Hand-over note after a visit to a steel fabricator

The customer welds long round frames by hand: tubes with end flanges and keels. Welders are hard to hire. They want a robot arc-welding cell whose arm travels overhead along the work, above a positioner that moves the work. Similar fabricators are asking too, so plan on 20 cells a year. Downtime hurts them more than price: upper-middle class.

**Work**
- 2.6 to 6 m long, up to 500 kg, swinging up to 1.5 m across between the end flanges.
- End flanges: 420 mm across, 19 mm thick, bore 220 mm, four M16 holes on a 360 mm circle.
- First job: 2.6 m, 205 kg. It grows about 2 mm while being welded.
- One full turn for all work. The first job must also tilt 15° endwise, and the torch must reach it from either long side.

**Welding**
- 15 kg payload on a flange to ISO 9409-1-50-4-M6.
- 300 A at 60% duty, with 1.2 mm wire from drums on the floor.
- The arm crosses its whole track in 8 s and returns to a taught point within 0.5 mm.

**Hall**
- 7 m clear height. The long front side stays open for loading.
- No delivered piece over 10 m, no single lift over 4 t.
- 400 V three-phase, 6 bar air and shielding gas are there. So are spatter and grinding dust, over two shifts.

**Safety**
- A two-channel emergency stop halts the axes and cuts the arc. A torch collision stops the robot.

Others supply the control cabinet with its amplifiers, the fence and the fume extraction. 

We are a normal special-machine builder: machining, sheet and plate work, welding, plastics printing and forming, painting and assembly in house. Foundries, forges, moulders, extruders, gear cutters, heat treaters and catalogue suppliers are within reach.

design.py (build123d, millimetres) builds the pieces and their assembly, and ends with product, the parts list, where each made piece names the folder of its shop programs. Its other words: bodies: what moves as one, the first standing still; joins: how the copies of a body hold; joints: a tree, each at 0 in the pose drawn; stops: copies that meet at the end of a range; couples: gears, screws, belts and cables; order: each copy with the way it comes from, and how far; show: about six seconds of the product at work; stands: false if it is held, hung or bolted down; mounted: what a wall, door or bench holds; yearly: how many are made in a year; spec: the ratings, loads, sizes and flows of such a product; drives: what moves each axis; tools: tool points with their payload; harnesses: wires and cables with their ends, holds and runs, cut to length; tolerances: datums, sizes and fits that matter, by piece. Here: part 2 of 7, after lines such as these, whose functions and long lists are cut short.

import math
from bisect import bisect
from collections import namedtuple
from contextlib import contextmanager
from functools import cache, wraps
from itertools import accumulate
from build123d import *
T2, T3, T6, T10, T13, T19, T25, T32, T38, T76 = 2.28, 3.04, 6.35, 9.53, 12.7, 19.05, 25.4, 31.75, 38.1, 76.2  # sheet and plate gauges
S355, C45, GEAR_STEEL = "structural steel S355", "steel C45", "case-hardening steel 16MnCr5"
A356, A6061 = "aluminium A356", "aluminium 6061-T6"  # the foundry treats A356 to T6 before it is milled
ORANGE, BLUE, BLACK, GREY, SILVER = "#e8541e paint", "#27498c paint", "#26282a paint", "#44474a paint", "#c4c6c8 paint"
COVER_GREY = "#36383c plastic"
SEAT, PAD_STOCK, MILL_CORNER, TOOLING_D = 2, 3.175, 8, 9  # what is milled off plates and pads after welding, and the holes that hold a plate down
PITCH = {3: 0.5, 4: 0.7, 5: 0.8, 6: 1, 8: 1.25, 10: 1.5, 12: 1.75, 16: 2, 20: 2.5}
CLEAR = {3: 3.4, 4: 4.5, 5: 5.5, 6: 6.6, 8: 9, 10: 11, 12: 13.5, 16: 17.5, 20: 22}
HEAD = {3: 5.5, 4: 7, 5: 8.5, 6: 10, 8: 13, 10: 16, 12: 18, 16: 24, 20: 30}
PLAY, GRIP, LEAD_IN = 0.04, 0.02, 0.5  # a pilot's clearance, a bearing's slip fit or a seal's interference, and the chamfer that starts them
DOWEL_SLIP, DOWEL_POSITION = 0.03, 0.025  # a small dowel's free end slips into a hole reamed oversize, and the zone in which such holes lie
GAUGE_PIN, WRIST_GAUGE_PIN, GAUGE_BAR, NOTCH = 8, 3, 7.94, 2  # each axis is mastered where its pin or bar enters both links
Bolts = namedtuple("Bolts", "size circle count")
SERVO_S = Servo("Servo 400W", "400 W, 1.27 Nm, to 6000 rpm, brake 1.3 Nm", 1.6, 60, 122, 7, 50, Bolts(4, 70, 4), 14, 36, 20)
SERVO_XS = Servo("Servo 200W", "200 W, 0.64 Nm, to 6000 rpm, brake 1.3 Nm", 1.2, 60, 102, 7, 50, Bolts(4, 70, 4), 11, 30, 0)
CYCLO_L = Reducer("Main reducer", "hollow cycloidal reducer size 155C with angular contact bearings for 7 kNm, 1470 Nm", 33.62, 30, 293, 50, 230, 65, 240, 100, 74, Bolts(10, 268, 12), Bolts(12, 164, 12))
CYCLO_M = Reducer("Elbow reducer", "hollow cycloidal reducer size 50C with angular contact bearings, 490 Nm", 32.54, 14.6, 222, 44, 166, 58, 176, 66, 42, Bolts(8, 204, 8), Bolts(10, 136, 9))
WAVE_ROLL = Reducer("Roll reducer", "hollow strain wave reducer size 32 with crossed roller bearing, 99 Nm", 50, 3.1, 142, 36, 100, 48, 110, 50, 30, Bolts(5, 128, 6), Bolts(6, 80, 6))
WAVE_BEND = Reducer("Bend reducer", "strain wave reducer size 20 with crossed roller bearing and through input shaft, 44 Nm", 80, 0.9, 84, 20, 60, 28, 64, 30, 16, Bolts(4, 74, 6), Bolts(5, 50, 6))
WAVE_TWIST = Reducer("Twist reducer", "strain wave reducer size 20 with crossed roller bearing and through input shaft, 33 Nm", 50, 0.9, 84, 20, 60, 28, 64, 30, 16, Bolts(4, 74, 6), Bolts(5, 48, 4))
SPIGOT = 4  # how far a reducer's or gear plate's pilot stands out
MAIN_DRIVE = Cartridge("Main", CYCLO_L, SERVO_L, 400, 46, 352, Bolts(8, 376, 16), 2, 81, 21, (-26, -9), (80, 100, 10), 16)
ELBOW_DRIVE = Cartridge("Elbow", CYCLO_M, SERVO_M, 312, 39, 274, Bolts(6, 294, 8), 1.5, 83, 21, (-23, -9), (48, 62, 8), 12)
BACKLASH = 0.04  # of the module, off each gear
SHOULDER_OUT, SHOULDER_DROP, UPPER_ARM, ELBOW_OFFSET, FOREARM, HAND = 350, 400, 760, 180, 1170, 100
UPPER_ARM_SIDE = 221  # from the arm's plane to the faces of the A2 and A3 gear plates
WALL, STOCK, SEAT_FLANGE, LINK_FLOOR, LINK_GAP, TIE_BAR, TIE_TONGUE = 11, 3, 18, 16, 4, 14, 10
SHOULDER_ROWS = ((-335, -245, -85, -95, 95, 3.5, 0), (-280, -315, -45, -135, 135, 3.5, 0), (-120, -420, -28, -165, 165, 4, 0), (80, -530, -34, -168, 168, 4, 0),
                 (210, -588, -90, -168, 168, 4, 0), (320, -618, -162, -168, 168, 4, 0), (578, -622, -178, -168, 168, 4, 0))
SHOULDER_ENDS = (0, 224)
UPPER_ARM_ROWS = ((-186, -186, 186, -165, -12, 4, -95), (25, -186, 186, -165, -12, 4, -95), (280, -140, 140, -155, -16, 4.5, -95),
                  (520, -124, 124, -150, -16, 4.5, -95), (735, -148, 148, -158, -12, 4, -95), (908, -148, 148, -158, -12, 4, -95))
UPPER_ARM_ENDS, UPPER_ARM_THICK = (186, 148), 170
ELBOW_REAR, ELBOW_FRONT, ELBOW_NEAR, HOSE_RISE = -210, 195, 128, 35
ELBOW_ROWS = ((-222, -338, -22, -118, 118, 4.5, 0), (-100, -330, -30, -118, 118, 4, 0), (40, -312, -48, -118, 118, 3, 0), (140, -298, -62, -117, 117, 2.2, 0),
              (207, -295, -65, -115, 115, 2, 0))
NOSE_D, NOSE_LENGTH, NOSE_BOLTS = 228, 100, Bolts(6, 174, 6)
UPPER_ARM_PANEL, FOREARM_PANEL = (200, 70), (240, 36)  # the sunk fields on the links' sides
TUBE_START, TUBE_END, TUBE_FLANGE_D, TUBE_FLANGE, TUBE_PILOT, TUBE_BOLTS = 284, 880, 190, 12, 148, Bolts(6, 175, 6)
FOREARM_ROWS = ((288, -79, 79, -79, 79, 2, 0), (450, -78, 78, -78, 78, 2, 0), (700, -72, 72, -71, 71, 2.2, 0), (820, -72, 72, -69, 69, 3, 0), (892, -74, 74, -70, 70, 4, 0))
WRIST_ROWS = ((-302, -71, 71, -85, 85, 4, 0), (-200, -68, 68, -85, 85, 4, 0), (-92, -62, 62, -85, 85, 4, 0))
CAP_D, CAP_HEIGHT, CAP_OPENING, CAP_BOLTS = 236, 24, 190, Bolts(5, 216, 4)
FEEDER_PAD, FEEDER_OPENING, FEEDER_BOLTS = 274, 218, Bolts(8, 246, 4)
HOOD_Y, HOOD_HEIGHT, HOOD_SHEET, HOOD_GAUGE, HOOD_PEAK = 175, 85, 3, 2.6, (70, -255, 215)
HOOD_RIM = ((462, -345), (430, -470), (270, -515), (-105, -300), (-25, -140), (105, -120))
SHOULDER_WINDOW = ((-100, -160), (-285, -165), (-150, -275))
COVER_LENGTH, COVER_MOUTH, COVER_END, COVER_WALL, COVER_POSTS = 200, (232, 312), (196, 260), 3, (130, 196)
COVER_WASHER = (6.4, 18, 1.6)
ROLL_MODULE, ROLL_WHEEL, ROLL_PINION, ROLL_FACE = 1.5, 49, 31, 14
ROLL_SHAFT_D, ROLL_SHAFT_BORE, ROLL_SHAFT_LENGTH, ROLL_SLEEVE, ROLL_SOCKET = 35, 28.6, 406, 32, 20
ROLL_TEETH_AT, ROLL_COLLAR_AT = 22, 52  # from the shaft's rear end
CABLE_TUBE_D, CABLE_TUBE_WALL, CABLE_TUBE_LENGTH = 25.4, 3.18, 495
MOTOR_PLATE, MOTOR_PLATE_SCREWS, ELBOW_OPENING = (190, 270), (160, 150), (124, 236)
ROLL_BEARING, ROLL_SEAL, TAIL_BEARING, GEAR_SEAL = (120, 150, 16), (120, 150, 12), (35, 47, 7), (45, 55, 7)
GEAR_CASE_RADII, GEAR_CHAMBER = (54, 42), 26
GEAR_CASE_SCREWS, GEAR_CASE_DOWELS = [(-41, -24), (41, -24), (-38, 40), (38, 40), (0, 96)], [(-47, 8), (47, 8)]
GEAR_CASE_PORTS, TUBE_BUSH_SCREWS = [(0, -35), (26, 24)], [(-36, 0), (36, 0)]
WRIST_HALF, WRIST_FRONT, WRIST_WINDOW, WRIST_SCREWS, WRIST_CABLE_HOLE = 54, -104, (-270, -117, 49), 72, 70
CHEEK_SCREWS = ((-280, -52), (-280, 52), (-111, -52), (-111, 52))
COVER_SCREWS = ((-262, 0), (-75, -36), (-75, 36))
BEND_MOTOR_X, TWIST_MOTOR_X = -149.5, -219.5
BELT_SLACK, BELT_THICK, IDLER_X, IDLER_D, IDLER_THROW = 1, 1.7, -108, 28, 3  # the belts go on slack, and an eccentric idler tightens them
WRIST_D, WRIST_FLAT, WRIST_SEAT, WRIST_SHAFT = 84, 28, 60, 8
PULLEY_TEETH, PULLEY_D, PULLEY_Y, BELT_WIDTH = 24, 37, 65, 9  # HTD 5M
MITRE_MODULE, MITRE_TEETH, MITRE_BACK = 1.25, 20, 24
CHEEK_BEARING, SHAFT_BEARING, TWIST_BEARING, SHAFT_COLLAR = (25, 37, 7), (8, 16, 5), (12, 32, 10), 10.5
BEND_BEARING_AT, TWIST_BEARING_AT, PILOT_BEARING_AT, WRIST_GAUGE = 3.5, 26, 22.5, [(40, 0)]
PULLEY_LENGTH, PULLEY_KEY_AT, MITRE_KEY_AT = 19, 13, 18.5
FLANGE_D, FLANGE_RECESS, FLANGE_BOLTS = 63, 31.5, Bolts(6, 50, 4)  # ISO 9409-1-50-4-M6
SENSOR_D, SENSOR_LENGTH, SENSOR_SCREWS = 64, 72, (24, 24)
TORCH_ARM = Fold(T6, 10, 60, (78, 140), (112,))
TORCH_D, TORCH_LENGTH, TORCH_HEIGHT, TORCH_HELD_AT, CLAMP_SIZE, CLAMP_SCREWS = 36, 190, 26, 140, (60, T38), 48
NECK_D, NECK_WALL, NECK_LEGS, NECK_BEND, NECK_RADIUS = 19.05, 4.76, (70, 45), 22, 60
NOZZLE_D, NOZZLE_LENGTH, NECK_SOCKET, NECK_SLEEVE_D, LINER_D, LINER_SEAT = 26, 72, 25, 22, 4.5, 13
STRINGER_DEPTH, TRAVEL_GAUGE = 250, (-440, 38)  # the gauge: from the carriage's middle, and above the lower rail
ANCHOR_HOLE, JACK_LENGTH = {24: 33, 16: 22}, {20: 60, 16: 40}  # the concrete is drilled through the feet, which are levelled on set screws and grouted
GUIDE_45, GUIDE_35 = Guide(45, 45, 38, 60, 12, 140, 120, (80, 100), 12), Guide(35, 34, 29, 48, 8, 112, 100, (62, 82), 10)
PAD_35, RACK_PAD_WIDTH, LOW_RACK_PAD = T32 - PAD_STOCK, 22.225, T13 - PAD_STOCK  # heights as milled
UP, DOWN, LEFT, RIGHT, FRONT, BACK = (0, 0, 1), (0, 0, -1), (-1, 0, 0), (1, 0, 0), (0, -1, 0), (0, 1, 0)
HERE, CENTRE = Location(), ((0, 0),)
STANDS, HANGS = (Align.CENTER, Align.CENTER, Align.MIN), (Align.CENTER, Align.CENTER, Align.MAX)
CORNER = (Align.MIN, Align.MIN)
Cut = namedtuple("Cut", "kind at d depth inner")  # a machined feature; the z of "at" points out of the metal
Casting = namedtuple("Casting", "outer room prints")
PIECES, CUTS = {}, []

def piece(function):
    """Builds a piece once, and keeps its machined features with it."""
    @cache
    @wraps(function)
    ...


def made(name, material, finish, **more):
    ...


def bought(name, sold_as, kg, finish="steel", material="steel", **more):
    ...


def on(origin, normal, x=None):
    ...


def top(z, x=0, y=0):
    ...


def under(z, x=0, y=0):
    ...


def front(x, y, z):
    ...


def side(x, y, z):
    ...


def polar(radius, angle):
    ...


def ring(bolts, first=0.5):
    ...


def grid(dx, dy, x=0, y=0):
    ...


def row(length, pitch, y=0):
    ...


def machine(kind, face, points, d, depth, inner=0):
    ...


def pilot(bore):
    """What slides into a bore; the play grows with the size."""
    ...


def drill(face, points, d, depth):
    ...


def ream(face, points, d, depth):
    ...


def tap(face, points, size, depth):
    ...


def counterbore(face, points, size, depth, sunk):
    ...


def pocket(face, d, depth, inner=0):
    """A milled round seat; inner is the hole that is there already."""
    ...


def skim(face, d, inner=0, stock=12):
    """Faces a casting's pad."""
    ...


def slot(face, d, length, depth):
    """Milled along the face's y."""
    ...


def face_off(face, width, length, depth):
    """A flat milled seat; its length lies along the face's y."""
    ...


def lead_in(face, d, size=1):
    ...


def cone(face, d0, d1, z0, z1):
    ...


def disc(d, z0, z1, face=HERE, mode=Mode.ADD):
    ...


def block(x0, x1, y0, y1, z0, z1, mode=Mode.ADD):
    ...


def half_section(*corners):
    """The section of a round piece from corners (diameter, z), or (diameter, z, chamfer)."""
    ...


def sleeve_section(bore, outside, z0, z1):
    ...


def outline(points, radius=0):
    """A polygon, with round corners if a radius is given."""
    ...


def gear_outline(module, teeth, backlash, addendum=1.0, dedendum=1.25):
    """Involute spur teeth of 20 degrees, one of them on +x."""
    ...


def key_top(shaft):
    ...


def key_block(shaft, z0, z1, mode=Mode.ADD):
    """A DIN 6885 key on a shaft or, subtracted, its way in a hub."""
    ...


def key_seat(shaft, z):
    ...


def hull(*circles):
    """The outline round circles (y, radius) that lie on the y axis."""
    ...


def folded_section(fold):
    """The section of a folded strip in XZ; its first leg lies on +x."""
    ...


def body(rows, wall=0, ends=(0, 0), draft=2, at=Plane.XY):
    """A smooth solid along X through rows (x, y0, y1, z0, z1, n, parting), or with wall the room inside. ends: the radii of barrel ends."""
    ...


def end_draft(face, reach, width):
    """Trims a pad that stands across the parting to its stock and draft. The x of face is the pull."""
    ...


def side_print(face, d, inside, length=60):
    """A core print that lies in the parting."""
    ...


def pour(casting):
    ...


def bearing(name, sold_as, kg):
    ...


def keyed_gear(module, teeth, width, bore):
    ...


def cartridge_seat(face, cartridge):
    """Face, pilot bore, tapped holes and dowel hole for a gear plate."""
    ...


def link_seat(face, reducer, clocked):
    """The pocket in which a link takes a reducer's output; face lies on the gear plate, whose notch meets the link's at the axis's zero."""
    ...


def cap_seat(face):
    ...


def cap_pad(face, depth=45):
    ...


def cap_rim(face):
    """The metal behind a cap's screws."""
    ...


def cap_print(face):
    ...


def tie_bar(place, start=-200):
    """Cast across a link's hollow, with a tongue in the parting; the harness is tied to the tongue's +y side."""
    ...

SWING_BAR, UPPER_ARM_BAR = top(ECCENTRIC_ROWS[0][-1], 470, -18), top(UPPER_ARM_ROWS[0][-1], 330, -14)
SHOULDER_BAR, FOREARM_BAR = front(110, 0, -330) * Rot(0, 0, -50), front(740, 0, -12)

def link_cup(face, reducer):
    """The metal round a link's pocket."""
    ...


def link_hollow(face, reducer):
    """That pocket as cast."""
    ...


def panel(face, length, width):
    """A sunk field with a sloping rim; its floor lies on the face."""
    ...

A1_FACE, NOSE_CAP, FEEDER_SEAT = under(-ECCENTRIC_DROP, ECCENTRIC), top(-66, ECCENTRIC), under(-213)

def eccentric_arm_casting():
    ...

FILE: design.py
@made("Eccentric arm", A356, ORANGE)
def make_eccentric_arm():
    with BuildPart() as arm:
        pour(eccentric_arm_casting())
        link_seat(HERE, CYCLO_L, 180)
        link_seat(A1_FACE, CYCLO_L, 0)
        cap_seat(NOSE_CAP)
        skim(FEEDER_SEAT, FEEDER_PAD + 36, FEEDER_OPENING - 20)
        tap(FEEDER_SEAT, ring(FEEDER_BOLTS), FEEDER_BOLTS.size, 13)
    return arm.part


A1_SEAT = Rot(0, 0, 180)
A2_SEAT = on((SHOULDER_OUT, MAIN_DRIVE.thick - UPPER_ARM_SIDE, -SHOULDER_DROP), FRONT, RIGHT) * Rot(0, 0, 135)
HOOD_SEAT = on((0, HOOD_Y, 0), BACK, RIGHT)
SERVICE_SEAT = Pos(-115, 0, -434) * Rot(0, 210, 0) * Rot(0, 0, 90)
SHOULDER_SOLE = under(SHOULDER_ROWS[-1][1] + 4, SHOULDER_OUT) * Rot(0, 0, 90)


def hood_outline(inset=0):
    """The hood's rim on its seat, drawn in by inset."""
    rim = outline([(x, -z) for x, z in HOOD_RIM], 45)
    return Face(rim.outer_wire().offset_2d(-inset)) if inset else rim


def hood_screws():
    return [(e.center().X, e.center().Y) for e in hood_outline(10).edges().filter_by(GeomType.LINE)]


@cache
def shoulder_casting():
    """A1 is its z axis, with the seat for the gear plate on z = 0."""
    with BuildPart() as outer:
        add(body(SHOULDER_ROWS, ends=SHOULDER_ENDS, at=Plane.XZ))
        end_draft(on((SHOULDER_ROWS[0][0] + 8, 0, -165), LEFT, BACK), 140, 300)
        revolve(half_section((0, 14), (406, 14), (410, -45), (280, -135), (0, -135)))
        end_draft(Rot(0, 0, 90), 206, 440)
        for way in (-1, 1):
            block(-100, 100, way * MAIN_DRIVE.d / 2, way * MAIN_DRIVE.d, -100, 20, Mode.SUBTRACT)  # flats to lie on the fixture
        split(bisect_by=Plane(SHOULDER_SOLE), keep=Keep.BOTTOM)
        add(cone(A2_SEAT, 424, 404, -110, STOCK))
        loft([HOOD_SEAT * top(-60) * hood_outline(-12), HOOD_SEAT * top(STOCK) * hood_outline(-2)])
        add(cone(SERVICE_SEAT, CAP_D + 12, CAP_D + 4, -50, 12))
        end_draft(SERVICE_SEAT, 130, 260)
    with BuildPart() as room:
        add(body(((-316, -270, -70, -110, 110, 3.5, 0), *SHOULDER_ROWS[1:]), WALL, SHOULDER_ENDS, at=Plane.XZ))
        revolve(half_section((0, -SEAT_FLANGE), (388, -SEAT_FLANGE), (388, -42), (264, -128), (0, -128)))
        add([cone(A2_SEAT, 400, 388, -100, -SEAT_FLANGE), cone(SERVICE_SEAT, CAP_D - 4, CAP_D - 14, -70, -8)])
        loft([HOOD_SEAT * top(-80) * hood_outline(-5), HOOD_SEAT * top(-8) * hood_outline(6)])
        add([cone(A2_SEAT, 396, 396, -SEAT_FLANGE - 1, 0), cap_rim(SERVICE_SEAT * top(7)), tie_bar(SHOULDER_BAR, -8)], mode=Mode.SUBTRACT)
    with BuildPart() as sole:
        extrude(outer.faces().filter_by(Plane.XY).sort_by(Axis.Z)[0], 40)
        end_draft(SHOULDER_SOLE * top(25), 110, 200)
    window = Solid.make_loft([HOOD_SEAT * top(z) * hood_outline(inset).outer_wire() for z, inset in ((-50, 21), (50, 25))])
    lights = [Solid.extrude_taper(front(0, 0, 0) * outline(SHOULDER_WINDOW, 18), (0, -210, 0), 1.5)]
    prints = (side_print(HERE, MAIN_DRIVE.pilot - 2 * STOCK, 30), side_print(SERVICE_SEAT, CAP_OPENING, 45), cone(A2_SEAT, MAIN_DRIVE.pilot - 5, MAIN_DRIVE.pilot - 10, -30, 50),
              window, sole.part, *lights, lights[0].mirror(Plane.XZ))
    return Casting(outer.part, room.part, prints)


@made("Shoulder housing", A356, ORANGE)
def make_shoulder_housing():
    with BuildPart() as housing:
        pour(shoulder_casting())
        cartridge_seat(A1_SEAT, MAIN_DRIVE)
        cartridge_seat(A2_SEAT, MAIN_DRIVE)
        for x, z, d in ((330, -380, 330), (190, -300, 370), (40, -247, 304)):
            skim(HOOD_SEAT * Pos(x, -z), d, stock=STOCK + 1)
        tap(HOOD_SEAT, hood_screws(), 5, 8)
        cap_seat(SERVICE_SEAT)
    return housing.part


A3_FACE = top(0, UPPER_ARM)
UPPER_ARM_CAPS = under(-UPPER_ARM_THICK), under(7 - UPPER_ARM_THICK, UPPER_ARM)


@cache
def upper_arm_casting():
    seats = (HERE, CYCLO_L), (A3_FACE, CYCLO_M)
    with BuildPart() as outer:
        add(body(UPPER_ARM_ROWS, ends=UPPER_ARM_ENDS))
        for face, reducer in seats:
            add(cone(face, reducer.d + 52, reducer.d + 32, -65, STOCK - LINK_GAP))
            add(link_hollow(face, reducer), mode=Mode.SUBTRACT)
        add([cap_pad(face) for face in UPPER_ARM_CAPS])
        add(panel(under(-150, UPPER_ARM / 2) * Rot(0, 1.2, 0), *UPPER_ARM_PANEL), mode=Mode.SUBTRACT)
    with BuildPart() as room:
        add(body(UPPER_ARM_ROWS, WALL, UPPER_ARM_ENDS))
        add([link_cup(*seat) for seat in seats] + [cap_rim(face * top(-2)) for face in UPPER_ARM_CAPS] + [tie_bar(UPPER_ARM_BAR)], mode=Mode.SUBTRACT)
    return Casting(outer.part, room.part, [cap_print(face) for face in UPPER_ARM_CAPS])


@made("Upper arm", A356, ORANGE)
def make_upper_arm():
    with BuildPart() as arm:
        pour(upper_arm_casting())
        link_seat(HERE, CYCLO_L, -45)
        link_seat(A3_FACE, CYCLO_M, 90)
        for face in UPPER_ARM_CAPS:
            cap_seat(face)
    return arm.part


A3_SEAT = on((0, ELBOW_DRIVE.thick - UPPER_ARM_SIDE, 0), FRONT, UP)
ELBOW_CAP = on((0, ELBOW_NEAR, 0), BACK, RIGHT)
ROLL_SEAT, REAR_SEAT = on((ELBOW_FRONT, 0, -ELBOW_OFFSET), RIGHT, BACK), on((ELBOW_REAR, 0, -ELBOW_OFFSET), LEFT, BACK)
HOSE_SEAT, HOSE_SCREWS = on((-20, ELBOW_NEAR, -195), BACK, RIGHT) * Rot(0, 0, -HOSE_RISE), [(0, -24), (0, 24)]


@cache
def elbow_casting():
    """A3 is its y axis; the forearm points along +x."""
    far, across = UPPER_ARM_SIDE - ELBOW_DRIVE.thick, front(0, 0, 0)
    with BuildPart() as outer:
        add(body(ELBOW_ROWS, at=Plane.XZ))
        end_draft(ROLL_SEAT, 130, 300)
        split(bisect_by=Plane(REAR_SEAT * top(STOCK)), keep=Keep.BOTTOM)
        revolve(across * half_section((0, -ELBOW_NEAR - STOCK), (262, -ELBOW_NEAR - STOCK), (292, 14 - ELBOW_NEAR), (312, -70), (324, 0), (314, far + STOCK), (0, far + STOCK)), Axis.Y)
        add(cone(HOSE_SEAT, 76, 68, -22, STOCK))
    with BuildPart() as room:
        add(body(ELBOW_ROWS, WALL, at=Plane.XZ))
        block(ELBOW_REAR + 16, ELBOW_FRONT - 18, -200, 200, -400, 0, Mode.INTERSECT)
        revolve(across * half_section((0, 12 - ELBOW_NEAR), (262, 12 - ELBOW_NEAR), (290, -68), (302, 0), (294, far - SEAT_FLANGE), (0, far - SEAT_FLANGE)), Axis.Y)
    with BuildPart() as opening:
        with BuildSketch(REAR_SEAT * top(-25)):
            RectangleRounded(*ELBOW_OPENING, 45)
        extrude(amount=40)
        extrude(outer.faces().sort_by(Axis.X)[0], 60)  # the core forms the rear face, flat for the fixture
        end_draft(REAR_SEAT * top(45), 130, 360)
    prints = opening.part, side_print(ROLL_SEAT, WAVE_ROLL.spigot - 2 * STOCK, 25), cap_print(ELBOW_CAP), cone(A3_SEAT, ELBOW_DRIVE.pilot - 5, ELBOW_DRIVE.pilot - 10, -30, 50)
    return Casting(outer.part, room.part, prints)


@made("Elbow housing", A356, ORANGE)
def make_elbow_housing():
    with BuildPart() as housing:
        pour(elbow_casting())
        cartridge_seat(A3_SEAT, ELBOW_DRIVE)
        cap_seat(ELBOW_CAP)
        skim(HOSE_SEAT, 84)
        tap(HOSE_SEAT, HOSE_SCREWS, 6, 13)
        skim(ROLL_SEAT, NOSE_D + 20, 90)
        pocket(ROLL_SEAT, WAVE_ROLL.spigot, 20, WAVE_ROLL.spigot - 4 * STOCK)
        lead_in(ROLL_SEAT, WAVE_ROLL.spigot)
        tap(ROLL_SEAT, ring(WAVE_ROLL.case_bolts), WAVE_ROLL.case_bolts.size, 13)
        tap(ROLL_SEAT, ring(NOSE_BOLTS, 0), NOSE_BOLTS.size, 18)
        skim(REAR_SEAT, 380, 100)
        tap(REAR_SEAT, grid(*MOTOR_PLATE_SCREWS), 6, 16)
        ream(REAR_SEAT, MOTOR_PLATE_DOWELS, 6, 8)
    return housing.part


TUBE_ROOT, TUBE_TIP = on((TUBE_START, 0, 0), LEFT, BACK), on((TUBE_END, 0, 0), RIGHT, BACK)
MOTOR_PLATE_DOWELS, WRIST_DOWELS = [(way * MOTOR_PLATE_SCREWS[0] / 2, 0) for way in (-1, 1)], [(0, -56), (0, 56)]


@cache
def forearm_casting():
    """A4 is its x axis."""
    floors = [Rot(angle, 0, 0) * front(500, -73.5, 0) * Rot(0, 1.1, 0) for angle in (0, 180)]
    with BuildPart() as outer:
        add(body(FOREARM_ROWS, at=Plane.XZ))
        revolve(TUBE_ROOT * half_section((0, 10), (TUBE_FLANGE_D, 10), (TUBE_FLANGE_D, -TUBE_FLANGE - 1), (150, -TUBE_FLANGE - 3), (0, -TUBE_FLANGE - 3)), Axis.X)
        end_draft(TUBE_ROOT, 100, 200)
        end_draft(TUBE_TIP, 100, 200)
        add([panel(floor, *FOREARM_PANEL) for floor in floors], mode=Mode.SUBTRACT)
    with BuildPart() as room:
        add(body(FOREARM_ROWS, 8, at=Plane.XZ))
        block(TUBE_START + 16, TUBE_END - 18, -100, 100, -100, 100, Mode.INTERSECT)
        add(tie_bar(FOREARM_BAR), mode=Mode.SUBTRACT)
        add([panel(floor * top(-8), FOREARM_PANEL[0] + 12, FOREARM_PANEL[1]) for floor in floors], mode=Mode.SUBTRACT)
    return Casting(outer.part, room.part, (side_print(TUBE_ROOT, 130, 25), side_print(TUBE_TIP, WRIST_CABLE_HOLE, 25)))


@made("Forearm", A356, ORANGE)
def make_forearm():
    with BuildPart() as tube:
        pour(forearm_casting())
        skim(TUBE_ROOT, TUBE_FLANGE_D + 10, 110)
        pocket(TUBE_ROOT, TUBE_PILOT, 4, 126)
        lead_in(TUBE_ROOT, TUBE_PILOT)
        drill(TUBE_ROOT, ring(TUBE_BOLTS), CLEAR[TUBE_BOLTS.size], TUBE_FLANGE + 3)
        CUTS.append(Cut("back face", TUBE_ROOT * top(-TUBE_FLANGE), TUBE_FLANGE_D, 4, 161))
        revolve(TUBE_ROOT * sleeve_section(161, TUBE_FLANGE_D + 10, -TUBE_FLANGE - 4, -TUBE_FLANGE), Axis.X, mode=Mode.SUBTRACT)
        skim(TUBE_TIP, 190, 50)
        tap(TUBE_TIP, grid(WRIST_SCREWS, WRIST_SCREWS), 6, 18)
        ream(TUBE_TIP, WRIST_DOWELS, 6, 8)
    return tube.part


# ======== Covers
@made("Joint cap", "ASA", COVER_GREY)
def make_joint_cap():
    with BuildPart() as cap:
        revolve(half_section((CAP_OPENING + 8, 0), (CAP_D, 0), (CAP_D - 2, 12), (CAP_D - 24, CAP_HEIGHT), (0, CAP_HEIGHT), (0, CAP_HEIGHT - 3), (CAP_OPENING + 8, CAP_HEIGHT - 3, 4)))
        counterbore(top(CAP_HEIGHT), ring(CAP_BOLTS), CAP_BOLTS.size, CAP_HEIGHT, CAP_HEIGHT - 7)
    return cap.part


def hood_form(wall=0):
    """The tool that the hood is formed over or, with its wall, the hood's outside. Its facets lean toward one peak."""
    peak = Vector(HOOD_PEAK[0], -HOOD_PEAK[1], HOOD_PEAK[2])
    with BuildPart() as form:
        block(-200, 600, 0, 600, 0, HOOD_HEIGHT - HOOD_GAUGE + wall)
        for edge in hood_outline(24).edges().filter_by(GeomType.LINE):
            outward = (edge @ 0 - peak).cross(edge @ 1 - peak)
            split(bisect_by=Plane(peak, z_dir=outward * outward.Z).offset(wall), keep=Keep.BOTTOM)
        fillet(form.edges().filter_by(Plane.XY, reverse=True), 16 + wall)
    return form.part


@made("Shoulder hood", "ABS", COVER_GREY)
def make_shoulder_hood():
    with BuildPart() as hood:
        extrude(hood_outline(), HOOD_GAUGE)
        add(hood_form(HOOD_GAUGE))
        add(hood_form(), mode=Mode.SUBTRACT)
        drill(top(HOOD_GAUGE), hood_screws(), CLEAR[5], HOOD_GAUGE)
    return hood.part


@made("Motor cover", "PETG", COVER_GREY)
def make_motor_cover():
    with BuildPart() as cover:
        for wall, mode in ((0, Mode.ADD), (COVER_WALL, Mode.SUBTRACT)):
            for z, (width, height), edge in ((0, COVER_MOUTH, 0), (COVER_LENGTH - 12 - wall / 2, COVER_END, 0), (COVER_LENGTH - wall, COVER_END, 10 - wall / 2)):
                with BuildSketch(Plane.XY.offset(z)):
                    RectangleRounded(width - 2 * (wall + edge), height - 2 * (wall + edge), (62 if z == 0 else 36) - wall - edge)
            loft(ruled=True, mode=mode)
        drill(top(COVER_LENGTH), grid(*COVER_POSTS), CLEAR[6], COVER_WALL)
    return cover.part


@bought("Cover washer", "wide washer ISO 7093, size 6", 0.003, "zinc steel")
def make_cover_washer():
    with BuildPart() as washer:
        revolve(sleeve_section(*COVER_WASHER[:2], 0, COVER_WASHER[2]))
    return washer.part


@bought("Cover post", "hexagon spacer M6 x 184, male and female", 0.12, "zinc steel", threads=[{"male": True, "d": 6, "pitch": 1, "from": [0, 0, 0], "to": [0, 0, -10]}])
def make_cover_post():
    length = COVER_LENGTH - COVER_WALL - T13
    with BuildPart() as post:
        with BuildSketch():
            RegularPolygon(5, 6, major_radius=False)
        extrude(amount=length)
        disc(6, -10, 0)
        tap(top(length), CENTRE, 6, 14)
    return post.part


# ======== Roll drive, along z from the elbow's front face
ROLL_MOTOR_Y = ROLL_MODULE * (ROLL_WHEEL + ROLL_PINION) / 2
HUB_START, HUB_FLANGE, HUB_END = WAVE_ROLL.length - 3, 75, TUBE_START - ELBOW_FRONT
ROLL_GAUGE_AT, ROLL_KEYS_AT = (HUB_FLANGE + HUB_END) / 2, (ROLL_TEETH_AT + ROLL_FACE / 2, ROLL_SHAFT_LENGTH - ROLL_SOCKET / 2)
SLEEVE_SCREW = side(key_top(ROLL_SHAFT_D), 0, ROLL_SOCKET / 2 - ROLL_SLEEVE)
# The thin bearings keep their clearance: the outer ring is a light press fit, the inner one slides on and is bonded.
bearing("Roll bearing", "sealed ball bearing 61824, 120x150x16", 0.65)
bearing("Shaft bearing", "sealed ball bearing 61807, 35x47x7", 0.03)
bought("Roll seal", "shaft seal DIN 3760 A 120x150x12", 0.1, "black rubber", "rubber NBR")
bought("Gear seal", "shaft seal DIN 3760 A 45x55x7, FKM", 0.01, "black rubber", "rubber FKM")


def roll_nose_section():
    recess, seat = TUBE_FLANGE_D + 6, ROLL_BEARING[1] - GRIP
    return half_section((WAVE_ROLL.d, 0, 1), (NOSE_D, 0), (NOSE_D, 60), (NOSE_D - 8, NOSE_LENGTH, 4), (recess, NOSE_LENGTH, 1), (recess, HUB_FLANGE - 2),
                        (seat, HUB_FLANGE - 2, 1), (seat, HUB_START), (WAVE_ROLL.d, HUB_START))


@made("Roll nose", A6061, ORANGE)
def make_roll_nose():
    with BuildPart() as nose:
        revolve(roll_nose_section())
        machine("sink", top(HUB_FLANGE - 2), ring(NOSE_BOLTS, 0), HEAD[NOSE_BOLTS.size] + 1, 26)
        drill(under(0), ring(NOSE_BOLTS, 0), CLEAR[NOSE_BOLTS.size], HUB_FLANGE - 28)
        ream(side(NOSE_D / 2, 0, ROLL_GAUGE_AT), CENTRE, WRIST_GAUGE_PIN, (NOSE_D - TUBE_FLANGE_D) / 2)
    return nose.part


def roll_hub_section():
    """The cable tube stops on a shoulder in its bore."""
    bore, way, floor = CABLE_TUBE_D + 0.1, CABLE_TUBE_D - 2 * CABLE_TUBE_WALL, WAVE_ROLL.length + 14
    journal, land, step = ROLL_BEARING[0] - PLAY, ROLL_SEAL[0] + PLAY, HUB_START + ROLL_BEARING[2]
    return half_section((bore, WAVE_ROLL.length, 1), (WAVE_ROLL.out, WAVE_ROLL.length), (WAVE_ROLL.out, HUB_START, LEAD_IN), (journal, HUB_START, 1), (journal, step + 1), (land, step + 3),
                        (land, HUB_FLANGE), (TUBE_FLANGE_D, HUB_FLANGE), (TUBE_FLANGE_D, HUB_END), (pilot(TUBE_PILOT), HUB_END), (pilot(TUBE_PILOT), HUB_END + 3, LEAD_IN),
                        (96, HUB_END + 3, 1), (96, floor), (way, floor, 1), (way, floor - 2), (bore, floor - 2))


@made("Roll hub", C45, "steel")
def make_roll_hub():
    with BuildPart() as hub:
        revolve(roll_hub_section())
        drill(under(WAVE_ROLL.length), ring(WAVE_ROLL.out_bolts, 0), CLEAR[6], 14)
        tap(top(HUB_END), ring(TUBE_BOLTS), TUBE_BOLTS.size, HUB_END - HUB_FLANGE)
        ream(side(TUBE_FLANGE_D / 2, 0, ROLL_GAUGE_AT), CENTRE, WRIST_GAUGE_PIN, 6)
    return hub.part


@piece
def make_roll_generator():
    """The hollow wave generator, with a sleeve for the roll shaft."""
    with BuildPart() as generator:
        revolve(sleeve_section(WAVE_ROLL.bore, WAVE_ROLL.hub, -ROLL_SLEEVE, WAVE_ROLL.case / 2 - 0.1))
        disc(ROLL_SHAFT_D + GRIP, -ROLL_SLEEVE, ROLL_SOCKET - ROLL_SLEEVE, mode=Mode.SUBTRACT)
        key_block(ROLL_SHAFT_D, -ROLL_SLEEVE, ROLL_SOCKET - ROLL_SLEEVE, Mode.SUBTRACT)
        tap(SLEEVE_SCREW * top(WAVE_ROLL.hub / 2 - key_top(ROLL_SHAFT_D)), CENTRE, 6, 9)
    return generator.part


def roll_shaft_section():
    collar, journal, collar_end = T38, ROLL_SHAFT_D - GRIP, ROLL_SHAFT_LENGTH - ROLL_SOCKET - 2
    return half_section((ROLL_SHAFT_BORE, 0, 1), (journal, 0, 1), (journal, ROLL_COLLAR_AT), (collar, ROLL_COLLAR_AT), (collar, collar_end), (journal, collar_end),
                        (journal, ROLL_SHAFT_LENGTH, 1), (ROLL_SHAFT_BORE, ROLL_SHAFT_LENGTH, 1))


@made("Roll shaft", S355, "steel")
def make_roll_shaft():
    with BuildPart() as shaft:
        revolve(roll_shaft_section())
        for z in ROLL_KEYS_AT:
            key_seat(ROLL_SHAFT_D, z)
    return shaft.part


def cable_tube_section():
    way = CABLE_TUBE_D - 2 * CABLE_TUBE_WALL
    return half_section((way, 0, 1.5), (CABLE_TUBE_D, 0, LEAD_IN), (CABLE_TUBE_D, CABLE_TUBE_LENGTH, LEAD_IN), (way, CABLE_TUBE_LENGTH, LEAD_IN))


@made("Cable tube", A6061, "aluminium")
def make_cable_tube():
    """Keeps the wrist's cables off the spinning roll shaft; the hub holds its front end, a bush its rear one."""
    with BuildPart() as tube:
        revolve(cable_tube_section())
    return tube.part


@bought("Tube bush", "two-bolt polymer flange bush, bore 25.4", 0.03, "black plastic", "acetal (POM)")
def make_tube_bush():
    (left, _), (right, _) = TUBE_BUSH_SCREWS
    with BuildPart() as bush:
        extrude(Rot(0, 0, 90) * hull((left, 8), (0, 26), (right, 8)), 8)
        disc(36, 0, 16)
        revolve(half_section((0, 0), (44, 0), (44, 1.5), (CABLE_TUBE_D + 0.1, 1.5, LEAD_IN), (CABLE_TUBE_D + 0.1, 16), (0, 16)), mode=Mode.SUBTRACT)
        drill(top(8), TUBE_BUSH_SCREWS, CLEAR[5], 8)
    return bush.part


def roll_gear_section(stock=0):
    """Its hub lies between the shaft's collar and the bearing, and carries the seal's track."""
    tip, bore, track = ROLL_MODULE * (ROLL_WHEEL + 2), ROLL_SHAFT_D + GRIP - stock, GEAR_SEAL[0] + PLAY + stock
    rear, end = TAIL_BEARING[2] + 0.5 - ROLL_TEETH_AT, ROLL_COLLAR_AT - ROLL_TEETH_AT
    return half_section((bore, rear, LEAD_IN + stock / 2), (42, rear, LEAD_IN), (42, -1), (44, 0), (tip, 0), (tip, ROLL_FACE), (track - stock + 2, ROLL_FACE), (track, ROLL_FACE + 1 - stock / 2),
                        (track, end, 1 + stock / 2), (bore, end, LEAD_IN + stock / 2))


@made("Roll gear", GEAR_STEEL, "steel")
def make_roll_gear():
    with BuildPart() as gear:
        extrude(gear_outline(ROLL_MODULE, ROLL_WHEEL, BACKLASH * ROLL_MODULE), ROLL_COLLAR_AT, both=True)
        revolve(roll_gear_section(), mode=Mode.INTERSECT)
        key_block(ROLL_SHAFT_D, -ROLL_COLLAR_AT, ROLL_COLLAR_AT, Mode.SUBTRACT)
    return gear.part


@made("Gear case", A6061, "aluminium")
def make_gear_case():
    """Closes the roll gears' grease chamber against the motor plate, which lies on z = 0."""
    with BuildPart() as case:
        extrude(hull(*zip((0, ROLL_MOTOR_Y), GEAR_CASE_RADII)), -T38)
        pocket(HERE, ROLL_MODULE * (ROLL_WHEEL + 6), GEAR_CHAMBER)
        pocket(top(0, 0, ROLL_MOTOR_Y), ROLL_MODULE * (ROLL_PINION + 6), GEAR_CHAMBER)
        pocket(top(-GEAR_CHAMBER), GEAR_SEAL[1], GEAR_SEAL[2])
        lead_in(top(-GEAR_CHAMBER), GEAR_SEAL[1], LEAD_IN)
        pocket(top(-GEAR_CHAMBER), GEAR_SEAL[0] + 2, T38 - GEAR_CHAMBER)
        tap(HERE, GEAR_CASE_SCREWS, 5, 15)
        ream(HERE, GEAR_CASE_DOWELS, 6, 8)
    return case.part


@made("Roll pinion", GEAR_STEEL, "steel")
def make_roll_pinion():
    return keyed_gear(ROLL_MODULE, ROLL_PINION, ROLL_FACE, SERVO_S.shaft)


@made("Motor plate", A6061, "aluminium")
def make_motor_plate():
    """Closes the elbow's rear; its +y points away from A3."""
    face, motor = top(T13), top(T13, 0, ROLL_MOTOR_Y)
    with BuildPart() as plate:
        with BuildSketch():
            RectangleRounded(*MOTOR_PLATE, 45)
        extrude(amount=T13)
        pocket(face, TAIL_BEARING[1] - GRIP / 2, TAIL_BEARING[2])
        lead_in(face, TAIL_BEARING[1], LEAD_IN)
        pocket(face, TAIL_BEARING[1] - 3, T13)
        pocket(motor, SERVO_S.pilot, T13)
        lead_in(motor, SERVO_S.pilot, LEAD_IN)
        tap(motor, ring(SERVO_S.bolts), SERVO_S.bolts.size, T13)
        pocket(top(T13, 0, -88), 56, T13)  # cable way
        lead_in(top(T13, 0, -88), 56)
        drill(face, grid(*MOTOR_PLATE_SCREWS), CLEAR[6], T13)
        drill(face, GEAR_CASE_SCREWS, CLEAR[5], T13)
        ream(face, MOTOR_PLATE_DOWELS + GEAR_CASE_DOWELS, 6 + DOWEL_SLIP, T13)
        tap(face, grid(*COVER_POSTS) + GEAR_CASE_PORTS, 6, T13)
        tap(face, TUBE_BUSH_SCREWS, 5, T13)
    return plate.part


# ======== Wrist: A5 is the y axis, A6 the x axis
WRIST_ROOT, WRIST_NOSE = on((TUBE_END - FOREARM, 0, 0), LEFT, BACK), on((WRIST_FRONT, 0, 0), RIGHT, BACK)
BEND_SIDE, TWIST_SIDE = on((0, WRIST_HALF, 0), BACK, RIGHT), front(0, -WRIST_HALF, 0)
TRUNNION_LENGTH = WRIST_HALF + CHEEK_BEARING[2] - WRIST_FLAT
bearing("Cheek bearing", "BEARING 6805", 0.022)
bearing("Mitre bearing", "BEARING 688", 0.004)
bearing("Input bearing", "BEARING 688", 0.004)
bearing("Twist bearing", "BEARING 6201", 0.037)
BEND_KEY_AT, TWIST_KEY_AT = PULLEY_Y - WRIST_HALF + PULLEY_KEY_AT, WRIST_SEAT - MITRE_KEY_AT
BEND_INPUT = WAVE_BEND, PULLEY_Y - WRIST_HALF + PULLEY_LENGTH, BEND_KEY_AT, SHAFT_BEARING, BEND_BEARING_AT
TWIST_INPUT = WAVE_TWIST, WRIST_SEAT - 10, TWIST_KEY_AT, TWIST_BEARING, WRIST_SEAT - TWIST_BEARING_AT - TWIST_BEARING[2]


@cache
def wrist_housing_casting():
    x0, x1, half = WRIST_WINDOW
    with BuildPart() as outer:
        add(body(WRIST_ROWS, at=Plane.XZ))
        block(-400, 0, -WRIST_HALF - STOCK, WRIST_HALF + STOCK, -100, 100, Mode.INTERSECT)
        end_draft(WRIST_ROOT, 70, 200)
        end_draft(WRIST_NOSE, 70, 200)
        window = outline([(x0, -half), (x1, -half), (x1, half), (x0, half)], 8)
        half_window = Solid.make_loft([front(0, 0, 0) * window.outer_wire(), front(0, -60, 0) * window.outer_wire().offset_2d(1.6)])
        add([half_window, half_window.mirror(Plane.XZ)], mode=Mode.SUBTRACT)
    return Casting(outer.part, None, ())


@made("Wrist housing", A356, SILVER)
def make_wrist_housing():
    with BuildPart() as housing:
        add(wrist_housing_casting().outer)
        for face in (BEND_SIDE, TWIST_SIDE):
            skim(face * Pos(-197, 0), 260, 80)
            tap(face, CHEEK_SCREWS, 5, 12)
            slot(face * Pos(WRIST_WINDOW[0] - 3 + T13 / 2, 0), T13, WRIST_SCREWS + 12, 26)
        skim(WRIST_ROOT, 200)
        pocket(WRIST_ROOT, WRIST_CABLE_HOLE, 22)
        drill(WRIST_ROOT, grid(WRIST_SCREWS, WRIST_SCREWS), CLEAR[6], 22)
        ream(WRIST_ROOT, WRIST_DOWELS, 6 + DOWEL_SLIP, 10)
        skim(WRIST_NOSE, 190)
        drill(WRIST_NOSE, grid(WRIST_SCREWS, WRIST_SCREWS), 11, 15)  # ways for the screws and their driver
    return housing.part


def cheek_outline():
    """From the forearm's end to a round nose on A5."""
    root, nose = TUBE_END - FOREARM + 0.5, 50
    with BuildSketch() as sketch:
        with BuildLine():
            Polyline((0, nose), (WRIST_FRONT, 59), (root, 66), (root, -66), (WRIST_FRONT, -59), (0, -nose))
            ThreePointArc((0, -nose), (nose, 0), (0, nose))
        make_face()
    return sketch.sketch


IDLER_SCREW = [(IDLER_THROW, 0)]


def idler_spot(motor_x):
    """Where the idler has taken up the belt's slack."""
    dent = math.sqrt(2 * BELT_SLACK * (IDLER_X - motor_x) * IDLER_X / motor_x)
    return Vector(IDLER_X, round((PULLEY_D + IDLER_D) / 2 + BELT_THICK - dent, 1))


def cheek_holes(motor_x):
    motor = under(0, motor_x)
    pocket(motor, SERVO_XS.pilot, T10)
    lead_in(motor, SERVO_XS.pilot, LEAD_IN)
    tap(motor, ring(SERVO_XS.bolts), SERVO_XS.bolts.size, T10)
    drill(under(0), CHEEK_SCREWS, CLEAR[5], T10)
    tap(under(0), COVER_SCREWS, 4, T10)
    tap(top(T10) * Pos(idler_spot(motor_x)), IDLER_SCREW, 5, T10)


@made("Bend cheek", A6061, SILVER)
def make_bend_cheek():
    with BuildPart() as cheek:
        extrude(cheek_outline(), T10)
        cheek_holes(BEND_MOTOR_X)
        pocket(under(0), WAVE_BEND.spigot, SPIGOT + 0.2)
        lead_in(under(0), WAVE_BEND.spigot, LEAD_IN)
        pocket(under(0), SHAFT_BEARING[1] - GRIP / 2, BEND_BEARING_AT + SHAFT_BEARING[2])
        lead_in(under(SPIGOT + 0.2), SHAFT_BEARING[1], 0.3)
        pocket(under(0), SHAFT_BEARING[1] - 2, T10)
        tap(under(0), ring(WAVE_BEND.case_bolts), WAVE_BEND.case_bolts.size, T10)
    return cheek.part


@made("Twist cheek", A6061, SILVER)
def make_twist_cheek():
    with BuildPart() as cheek:
        extrude(cheek_outline(), T10)
        cheek_holes(TWIST_MOTOR_X)
        pocket(under(0), CHEEK_BEARING[1] - GRIP / 2, CHEEK_BEARING[2])
        lead_in(under(0), CHEEK_BEARING[1], LEAD_IN)
        pocket(under(0), CHEEK_BEARING[1] - 4, T10)
        ream(under(0), WRIST_GAUGE, WRIST_GAUGE_PIN, T10)
    return cheek.part

@made("Belt cover", "PA12", "#c4c6c8 plastic")
def make_belt_cover():
    height, wall, tail, radius = 26, 2.4, -226, 47

    def shell(inset):
        for z, edge in ((0, 0), (height - 10 - inset / 2, 1), (height - inset, 10 - inset / 2)):
            yield top(z) * SlotCenterPoint((tail / 2, 0), (0, 0), 2 * (radius - inset - edge))

    outside, inside = list(shell(0)), list(shell(wall))
    with BuildPart() as room:
        loft(inside, ruled=True)
        with Locations(*[(x, 1.2 * y) if y else (x - 7, y) for x, y in COVER_SCREWS]):
            Cylinder(13.5, height, align=STANDS, mode=Mode.SUBTRACT)
    with BuildPart() as cover:
        loft(outside, ruled=True)
        add(room.part, mode=Mode.SUBTRACT)
        counterbore(top(height), COVER_SCREWS, 4, height, height - 8)
    return cover.part


def wrist_body_section():
    """Along A6, which is this piece's z axis."""
    return half_section((0, -38), (WRIST_D, -38, 10), (WRIST_D, WRIST_SEAT, LEAD_IN), (WAVE_TWIST.spigot, WRIST_SEAT, LEAD_IN), (WAVE_TWIST.spigot, WRIST_SEAT - SPIGOT - 1),
                        (TWIST_BEARING[1] + GRIP, WRIST_SEAT - SPIGOT - 1, LEAD_IN), (TWIST_BEARING[1] + GRIP, TWIST_BEARING_AT), (29, TWIST_BEARING_AT), (29, -17), (0, -17))


@made("Wrist body", A6061, SILVER)
def make_wrist_body():
    reducer_side, trunnion_side = on((0, WRIST_FLAT, 0), BACK, UP), on((0, -WRIST_FLAT, 0), FRONT, UP)
    with BuildPart() as wrist:
        revolve(wrist_body_section())
        for face in (reducer_side, trunnion_side):
            pocket(face * top(WRIST_D / 2 - WRIST_FLAT), WAVE_BEND.d + 8, WRIST_D / 2 - WRIST_FLAT)
            drill(face, ring(WAVE_BEND.out_bolts, 0)[1:], CLEAR[WAVE_BEND.out_bolts.size], WRIST_FLAT)
        pocket(reducer_side, WAVE_BEND.out, 2)
        pocket(trunnion_side, 30, WRIST_FLAT)
        lead_in(trunnion_side, 30, LEAD_IN)
        tap(top(WRIST_SEAT), ring(WAVE_TWIST.case_bolts), WAVE_TWIST.case_bolts.size, 9.5)
        ream(trunnion_side, WRIST_GAUGE, WRIST_GAUGE_PIN, 6)
        ream(on((-WRIST_D / 2, 0, WRIST_SEAT - 8), LEFT, BACK), CENTRE, WRIST_GAUGE_PIN, 6)  # a two-pin gauge reaches from here to the tool flange
    return wrist.part


def trunnion_section():
    seat, width = SHAFT_BEARING[1] - GRIP / 2, SHAFT_BEARING[2]
    journal, shoulder = CHEEK_BEARING[0] - GRIP, TRUNNION_LENGTH - CHEEK_BEARING[2]
    return half_section((seat, -3, 0.3), (30 - PLAY, -3, LEAD_IN), (30 - PLAY, 0), (60, 0), (60, 4), (28, 4), (28, shoulder), (journal, shoulder), (journal, TRUNNION_LENGTH, LEAD_IN),
                        (seat, TRUNNION_LENGTH, 0.3), (seat, TRUNNION_LENGTH - width), (seat - 2, TRUNNION_LENGTH - width), (seat - 2, width - 3), (seat, width - 3))


@made("Trunnion", C45, "steel")
def make_trunnion():
    with BuildPart() as trunnion:
        revolve(trunnion_section())
        drill(top(4), ring(WAVE_BEND.out_bolts, 0)[1:], CLEAR[WAVE_BEND.out_bolts.size], 4)
    return trunnion.part


def mitre_shaft_section():
    """From the wrist's centre outward; the collar and the mitre gear's hub hold it between its bearings."""
    collar, journal, end = WRIST_FLAT + TRUNNION_LENGTH, WRIST_SHAFT - GRIP, PULLEY_Y + PULLEY_LENGTH
    return half_section((0, 10), (journal, 10, LEAD_IN), (journal, collar), (SHAFT_COLLAR, collar), (SHAFT_COLLAR, PULLEY_Y), (journal, PULLEY_Y), (journal, end, LEAD_IN), (0, end))


@made("Mitre shaft", C45, "steel")
def make_mitre_shaft():
    with BuildPart() as shaft:
        revolve(mitre_shaft_section())
        for z in (MITRE_KEY_AT, PULLEY_Y + PULLEY_KEY_AT):
            key_seat(WRIST_SHAFT, z)
    return shaft.part


MITRE_SCREW_AT, PULLEY_SCREW_AT = MITRE_KEY_AT + 1.5, PULLEY_KEY_AT + 2.5  # each set screw bears on its key, and only keeps the hub from sliding


@bought("Mitre gear", "mitre gear module 1.25, 20 teeth, 16MnCr5 hardened, bore 8 with keyway", 0.03)
def make_mitre_gear():
    """The apex of its pitch cone is the origin."""
    radius, lean = MITRE_MODULE * MITRE_TEETH / 2, math.sqrt(0.5)
    flank = ((-1.4, 0.84), (-0.5, 0.82), (0, 0.7), (0.5, 0.52), (1, 0.28))  # height and half thickness, in modules
    heel = [Vector(radius + h * MITRE_MODULE * lean, hand * t * MITRE_MODULE, radius - h * MITRE_MODULE * lean) for hand in (-1, 1) for h, t in flank[::-hand]]
    root_r, root_z = radius - 1.25 * MITRE_MODULE * lean, radius + 1.25 * MITRE_MODULE * lean
    with BuildPart() as gear:
        revolve(half_section((WRIST_SHAFT + GRIP, 0.7 * root_z), (1.4 * root_r, 0.7 * root_z), (2.04 * root_r, 1.02 * root_z), (20, 16), (20, MITRE_BACK), (SHAFT_COLLAR, MITRE_BACK),
                             (SHAFT_COLLAR, MITRE_BACK + 1), (WRIST_SHAFT + GRIP, MITRE_BACK + 1)))
        with PolarLocations(0, MITRE_TEETH):
            add(Solid.make_loft([Wire.make_polygon([p * f for p in heel]) for f in (0.72, 1)], ruled=True))
        key_block(WRIST_SHAFT, 0, MITRE_BACK + 1, Mode.SUBTRACT)
        tap(side(10, 0, MITRE_SCREW_AT), CENTRE, 4, 8)
    return gear.part


bought("Motor pulley", "toothed pulley 24-5M-09, bore 11 with keyway", 0.04, "aluminium", "aluminium")
bought("Axis pulley", "toothed pulley 24-5M-09 with flanges, bore 8 with keyway", 0.04, "aluminium", "aluminium")
bought("Bend belt", "toothed belt 420-5M-09", 0.015, "black rubber", "rubber CR")
bought("Twist belt", "toothed belt 560-5M-09", 0.02, "black rubber", "rubber CR")


@piece
def make_pulley(bore, flange):
    with BuildPart() as pulley:
        with BuildSketch(Plane.XY.offset(1)):
            Circle(PULLEY_D / 2)
            with PolarLocations(PULLEY_D / 2 - 0.6, PULLEY_TEETH):
                Circle(1.5, mode=Mode.SUBTRACT)
        extrude(amount=BELT_WIDTH + 1)
        for z in (0, BELT_WIDTH + 2):
            disc(flange, z, z + 1)
        disc(bore + 14, 0, PULLEY_LENGTH)
        disc(bore + GRIP, 0, PULLEY_LENGTH, mode=Mode.SUBTRACT)
        key_block(bore, 0, PULLEY_LENGTH, Mode.SUBTRACT)
        tap(side(bore / 2 + 7, 0, PULLEY_SCREW_AT), CENTRE, 4, 8)
    return pulley.part


def belt_loop(motor_x, out):
    """Round both pulleys and under the idler, so far out from the pulleys' tips."""
    r, bent, idler, ends = PULLEY_D / 2 + out, IDLER_D / 2 + BELT_THICK - out, idler_spot(motor_x), (Vector(motor_x, 0), Vector(0, 0))
    ways = [(idler - end).normalized().rotate(Axis.Z, hand * math.degrees(math.acos((r + bent) / (idler - end).length))) for end, hand in zip(ends, (1, -1))]
    with BuildSketch() as sketch:
        with BuildLine():
            Line(*(end - Vector(0, r) for end in ends))
            for end, way, hand in zip(ends, ways, (-1, 1)):
                ThreePointArc(end - Vector(0, r), end + Vector(hand * r, 0), end + way * r)
                Line(end + way * r, idler - way * bent)
            ThreePointArc(*(idler - way * bent for way in (ways[0], (ways[0] + ways[1]).normalized(), ways[1])))
        make_face()
    return sketch.sketch


@piece
def make_belt(motor_x):
    with BuildPart() as belt:  # its teeth are left off
        extrude(belt_loop(motor_x, BELT_THICK), BELT_WIDTH, UP)
        extrude(belt_loop(motor_x, 0), BELT_WIDTH, UP, mode=Mode.SUBTRACT)
    return belt.part


@bought("Belt idler", "eccentric belt tensioning roller 28x12 on ball bearings, for M5", 0.04)
def make_belt_idler():
    with BuildPart() as idler:  # its rim turns on the hub; they are one piece here
        revolve(half_section((0, 0), (18, 0), (18, 1.5), (IDLER_D, 1.5), (IDLER_D, 13.5, LEAD_IN), (0, 13.5)))
        counterbore(top(13.5), IDLER_SCREW, 5, 13.5, 5.5)
    return idler.part


FLANGE_THICK = HAND - WRIST_SEAT - WAVE_TWIST.length
FLANGE_PIN = [(FLANGE_BOLTS.circle / 2, 0)]


def tool_flange_section():
    """Its face lies on z = 0."""
    return half_section((0, -FLANGE_THICK), (WAVE_TWIST.out, -FLANGE_THICK), (WAVE_TWIST.out, -FLANGE_THICK - 2, 0.3), (FLANGE_D + 5, -FLANGE_THICK - 2, LEAD_IN), (FLANGE_D + 5, -7), (FLANGE_D, -7),
                        (FLANGE_D, 0, LEAD_IN), (FLANGE_RECESS, 0, LEAD_IN), (FLANGE_RECESS, -6), (0, -6))


@made("Tool flange", C45, "steel")
def make_tool_flange():
    with BuildPart() as flange:
        revolve(tool_flange_section())
        counterbore(HERE, ring(WAVE_TWIST.out_bolts, 0)[1:], 5, FLANGE_THICK, 6)
        tap(HERE, ring(FLANGE_BOLTS), FLANGE_BOLTS.size, FLANGE_THICK)
        ream(HERE, FLANGE_PIN, 6, 6)
        ream(side((FLANGE_D + 5) / 2, 0, 2.5 - FLANGE_THICK), CENTRE, WRIST_GAUGE_PIN, 4)
    return flange.part


# ======== Torch
@bought("Shock sensor", "torch shock sensor 24 V, break contact, flange ISO 9409-1-50-4-M6", 0.65, "aluminium", "aluminium")
def make_shock_sensor():
    with BuildPart() as sensor:
        revolve(half_section((0, -4), (FLANGE_RECESS - PLAY, -4, LEAD_IN), (FLANGE_RECESS - PLAY, 0), (SENSOR_D, 0), (SENSOR_D, 44, 3), (38, 48), (38, SENSOR_LENGTH), (0, SENSOR_LENGTH)))
        counterbore(top(48), ring(FLANGE_BOLTS), FLANGE_BOLTS.size, 48, 38)
        ream(under(0), FLANGE_PIN, 6 + DOWEL_SLIP, 8)
        tap(top(SENSOR_LENGTH), ring(Bolts(5, SENSOR_SCREWS[0], 4)), 5, 12)
    return sensor.part


def fold_leg(fold, index):
    """The outer face of a folded strip's leg, with x along it from its start."""
    at, heading, outer = Vector(0, 0), 0, fold.radius + fold.gauge
    for leg, angle in zip(fold.legs[:index], fold.angles):
        at += Vector(polar(leg, heading)) + Vector(polar(outer, heading + 90)) + Vector(polar(outer, heading + angle - 90))
        heading += angle
    return Pos(at.X, 0, at.Y) * Rot(0, -heading, 0) * under(0)


TORCH_ARM_FOOT, CLAMP_SEAT = 24, fold_leg(TORCH_ARM, 1) * Pos(118, 0)
CLAMP_SPOTS = [(0, -CLAMP_SCREWS / 2), (0, CLAMP_SCREWS / 2)]


@made("Torch arm", S355, "zinc steel")
def make_torch_arm():
    with BuildPart() as arm:
        extrude(folded_section(TORCH_ARM), TORCH_ARM.width / 2, both=True)
        drill(under(0, TORCH_ARM_FOOT), ring(Bolts(5, SENSOR_SCREWS[0], 4)), CLEAR[5], T6)
        tap(CLAMP_SEAT, CLAMP_SPOTS, 5, T6)
        ream(CLAMP_SEAT, CENTRE, 6, T6)
    return arm.part


@made("Torch clamp", A6061, "aluminium")
def make_torch_clamp():
    """One half of the split collar. A dowel through the lower one fixes the torch to its arm, lengthwise and against turning."""
    width, length = CLAMP_SIZE
    with BuildPart() as half:
        Box(length, width, T25, align=STANDS)
        pocket(side(length / 2, 0, TORCH_HEIGHT), TORCH_D, length)
        drill(under(0), CLAMP_SPOTS, CLEAR[5], T25)
        ream(under(0), CENTRE, 6, TORCH_HEIGHT - TORCH_D / 2 + 1)
    return half.part


TORCH_SOLD_AS = "gas-cooled robot torch 360 A: insulated body with hose pack coupling and sensor socket, and a keyed, exchangeable 22 degree neck"
TORCH_SOCKET = on((0, -TORCH_D / 2 - 6, 60), FRONT, UP)


@bought("Torch body", TORCH_SOLD_AS, 0.6, "black plastic", "brass")
def make_torch_body():
    """The hose pack enters at z = 0, where a union nut draws its current cone and gas seal home; a second nut holds the neck."""
    with BuildPart() as torch:
        disc(TORCH_D, 0, TORCH_LENGTH - 24)
        disc(26, 0, TORCH_LENGTH)
        for z, across in ((0, TORCH_D + 5), (TORCH_LENGTH - 22, 30)):
            with BuildSketch(Plane.XY.offset(z)):
                RegularPolygon(across / 2, 12, major_radius=False)
            extrude(amount=20)
        disc(14, -10, 0, TORCH_SOCKET)
        revolve(half_section((0, 0), (16, 0), (11, 5), (11, TORCH_LENGTH - NECK_SOCKET), (NECK_D + PLAY, TORCH_LENGTH - NECK_SOCKET), (NECK_D + PLAY, TORCH_LENGTH), (0, TORCH_LENGTH)), mode=Mode.SUBTRACT)
        ream(side(TORCH_D / 2, 0, TORCH_HELD_AT), CENTRE, 6, 5)
    return torch.part


NECK_END = top(NECK_LEGS[0], NECK_RADIUS) * Rot(0, NECK_BEND, 0) * top(NECK_LEGS[1], -NECK_RADIUS)
NOZZLE_THREAD = {"d": NECK_D, "pitch": 25.4 / 16}  # 3/4-16 UNF


def neck_tube(d, bore, before=0, beyond=0):
    """Follows the neck, from so far before its start to so far beyond its end."""
    with BuildPart() as tube:
        with BuildLine(Plane.XZ):
            first = Line((0, -before), (0, NECK_LEGS[0]))
            bend = JernArc(first @ 1, (0, 1), NECK_RADIUS, -NECK_BEND)
            PolarLine(bend @ 1, NECK_LEGS[1] + beyond, 90 - NECK_BEND)
        with BuildSketch(Plane.XY.offset(-before)):
            Circle(d / 2)
            Circle(bore / 2, mode=Mode.SUBTRACT)
        sweep()
    return tube.part


@bought("Torch neck", TORCH_SOLD_AS, 0.26, "copper", "copper", threads=[{"male": True, **NOZZLE_THREAD, "from": list(NECK_END.position), "to": list((NECK_END * top(-NECK_SOCKET)).position)}])
def make_torch_neck():
    with BuildPart() as neck:
        add(neck_tube(NECK_D, NECK_D - 2 * NECK_WALL))
        tap(NECK_END, CENTRE, 12, 16)
    return neck.part


@bought("Neck sleeve", TORCH_SOLD_AS, 0.01, "black rubber", "silicone")
def make_neck_sleeve():
    return neck_tube(NECK_SLEEVE_D, NECK_D, -NECK_SOCKET - 0.2, -NECK_SOCKET - 0.2)


@bought("Neck liner", TORCH_SOLD_AS, 0.03, "brass", "brass")
def make_neck_liner():
    return neck_tube(LINER_D, 2, TORCH_LENGTH - NECK_SOCKET, LINER_SEAT)


@bought("Gas nozzle", "insulated screw-on gas nozzle 500 A, bore 16", 0.11, "#5a4a42 paint", "copper", threads=[{"male": False, **NOZZLE_THREAD, "from": [0, 0, -20], "to": [0, 0, 0]}])
def make_gas_nozzle():
    mouth = NOZZLE_LENGTH - NECK_SOCKET
    with BuildPart() as nozzle:
        revolve(half_section((NECK_D + 1, -NECK_SOCKET), (NOZZLE_D, -NECK_SOCKET, 1), (NOZZLE_D, 20), (19, mouth), (16, mouth), (17, 0), (NECK_D, 0), (NECK_D, -20), (NECK_D + 1, -20.5)))
    return nozzle.part


@bought("Contact tip", "contact tip 1.2 mm with gas diffuser", 0.03, "copper", "copper", threads=[{"male": True, "d": 12, "pitch": PITCH[12], "from": [0, 0, 0], "to": [0, 0, -12]}])
def make_contact_tip():
    with BuildPart() as tip:
        revolve(half_section((7, -12), (12, -12, LEAD_IN), (12, 0), (13, 0), (13, 14), (8, 18), (6, 46), (1.4, 46), (1.4, LINER_SEAT), (LINER_D - PLAY, LINER_SEAT),
                             (LINER_D - PLAY, LINER_SEAT - 4), (7, LINER_SEAT - 5)))
        disc(3, -8, 8, side(0, 0, 6), Mode.SUBTRACT)
    return tip.part


# ======== Plates, bars and bought linear parts
def flat(length, width, gauge):
    with BuildPart() as plate:
        with BuildSketch():
            Rectangle(length, width, align=CORNER)
        extrude(amount=gauge)
    return plate.part


def shaped(points, gauge):
    with BuildPart() as plate:
        extrude(outline(points), gauge)
    return plate.part


def folded(fold):
    with BuildPart() as strip:
        extrude(folded_section(fold), fold.width / 2, both=True)
    return strip.part


# The weldments are stress-relieved; then every seat of a rail, rack, block, ring or gearbox is milled and drilled, and masked from the paint.
def rail_pad(length, width, height, guide, pitch):
    """The stock that stays beside the rail is its shoulder."""
    span = (width + guide.width) / 2 + 1
    with BuildPart() as bar:
        block(0, length, -width / 2, width / 2, 0, height + PAD_STOCK)
        face_off(top(height + PAD_STOCK, length / 2, (span - guide.width) / 2) * Rot(0, 0, 90), span, length + 2 * MILL_CORNER + 2, PAD_STOCK)
        tap(top(height), row(length, pitch), guide.rail_screw, height)
        if guide == GUIDE_45:
            ream(top(height), [(length / 2, TRAVEL_GAUGE[1])], GAUGE_PIN, height)
    return bar.part


def rack_pad(length, height, pitch):
    with BuildPart() as bar:
        block(0, length, -RACK_PAD_WIDTH / 2, RACK_PAD_WIDTH / 2, 0, height + PAD_STOCK)
        face_off(top(height + PAD_STOCK, length / 2) * Rot(0, 0, 90), RACK_PAD_WIDTH + 2, length + 2 * MILL_CORNER + 2, PAD_STOCK)
        tap(top(height), row(length, pitch), 8, height)
    return bar.part


def tooling_holes(points, gauge):
    drill(top(gauge), points, TOOLING_D, gauge)


def foot_holes(gauge, anchor_size, anchors, jack_size, jacks):
    drill(top(gauge), anchors, ANCHOR_HOLE[anchor_size], gauge)
    tap(top(gauge), jacks, jack_size, gauge)


def rail_section(guide, play=0):
    w, h = guide.width / 2 + play, guide.height
    half = [(w, 0), (w, 0.3 * h), (w - 4, 0.42 * h), (w - 4, 0.55 * h), (w, 0.67 * h), (w, 0.88 * h), (w - 4, h + play)]
    return Plane.YZ * outline(half + [(-y, z) for y, z in half[::-1]])


def rail(guide, length, pitch):
    with BuildPart() as bar:
        extrude(rail_section(guide), length)
        counterbore(top(guide.height), row(length, pitch), guide.rail_screw, guide.height, guide.rail_screw + 4)
    return bar.part


def guide_block(guide):
    length, width = guide.block_length / 2, guide.block_width / 2
    with BuildPart() as runner:
        block(-length, length, -0.7 * width, 0.7 * width, 8, guide.total - 1)
        block(16 - length, length - 16, -width, width, guide.total - 22, guide.total)
        extrude(rail_section(guide, 0.03), length, both=True, mode=Mode.SUBTRACT)
        tap(top(guide.total), grid(*guide.holes), guide.block_screw, 22)
        drill(top(guide.total), CENTRE, 4, 6)  # grease port
    return runner.part
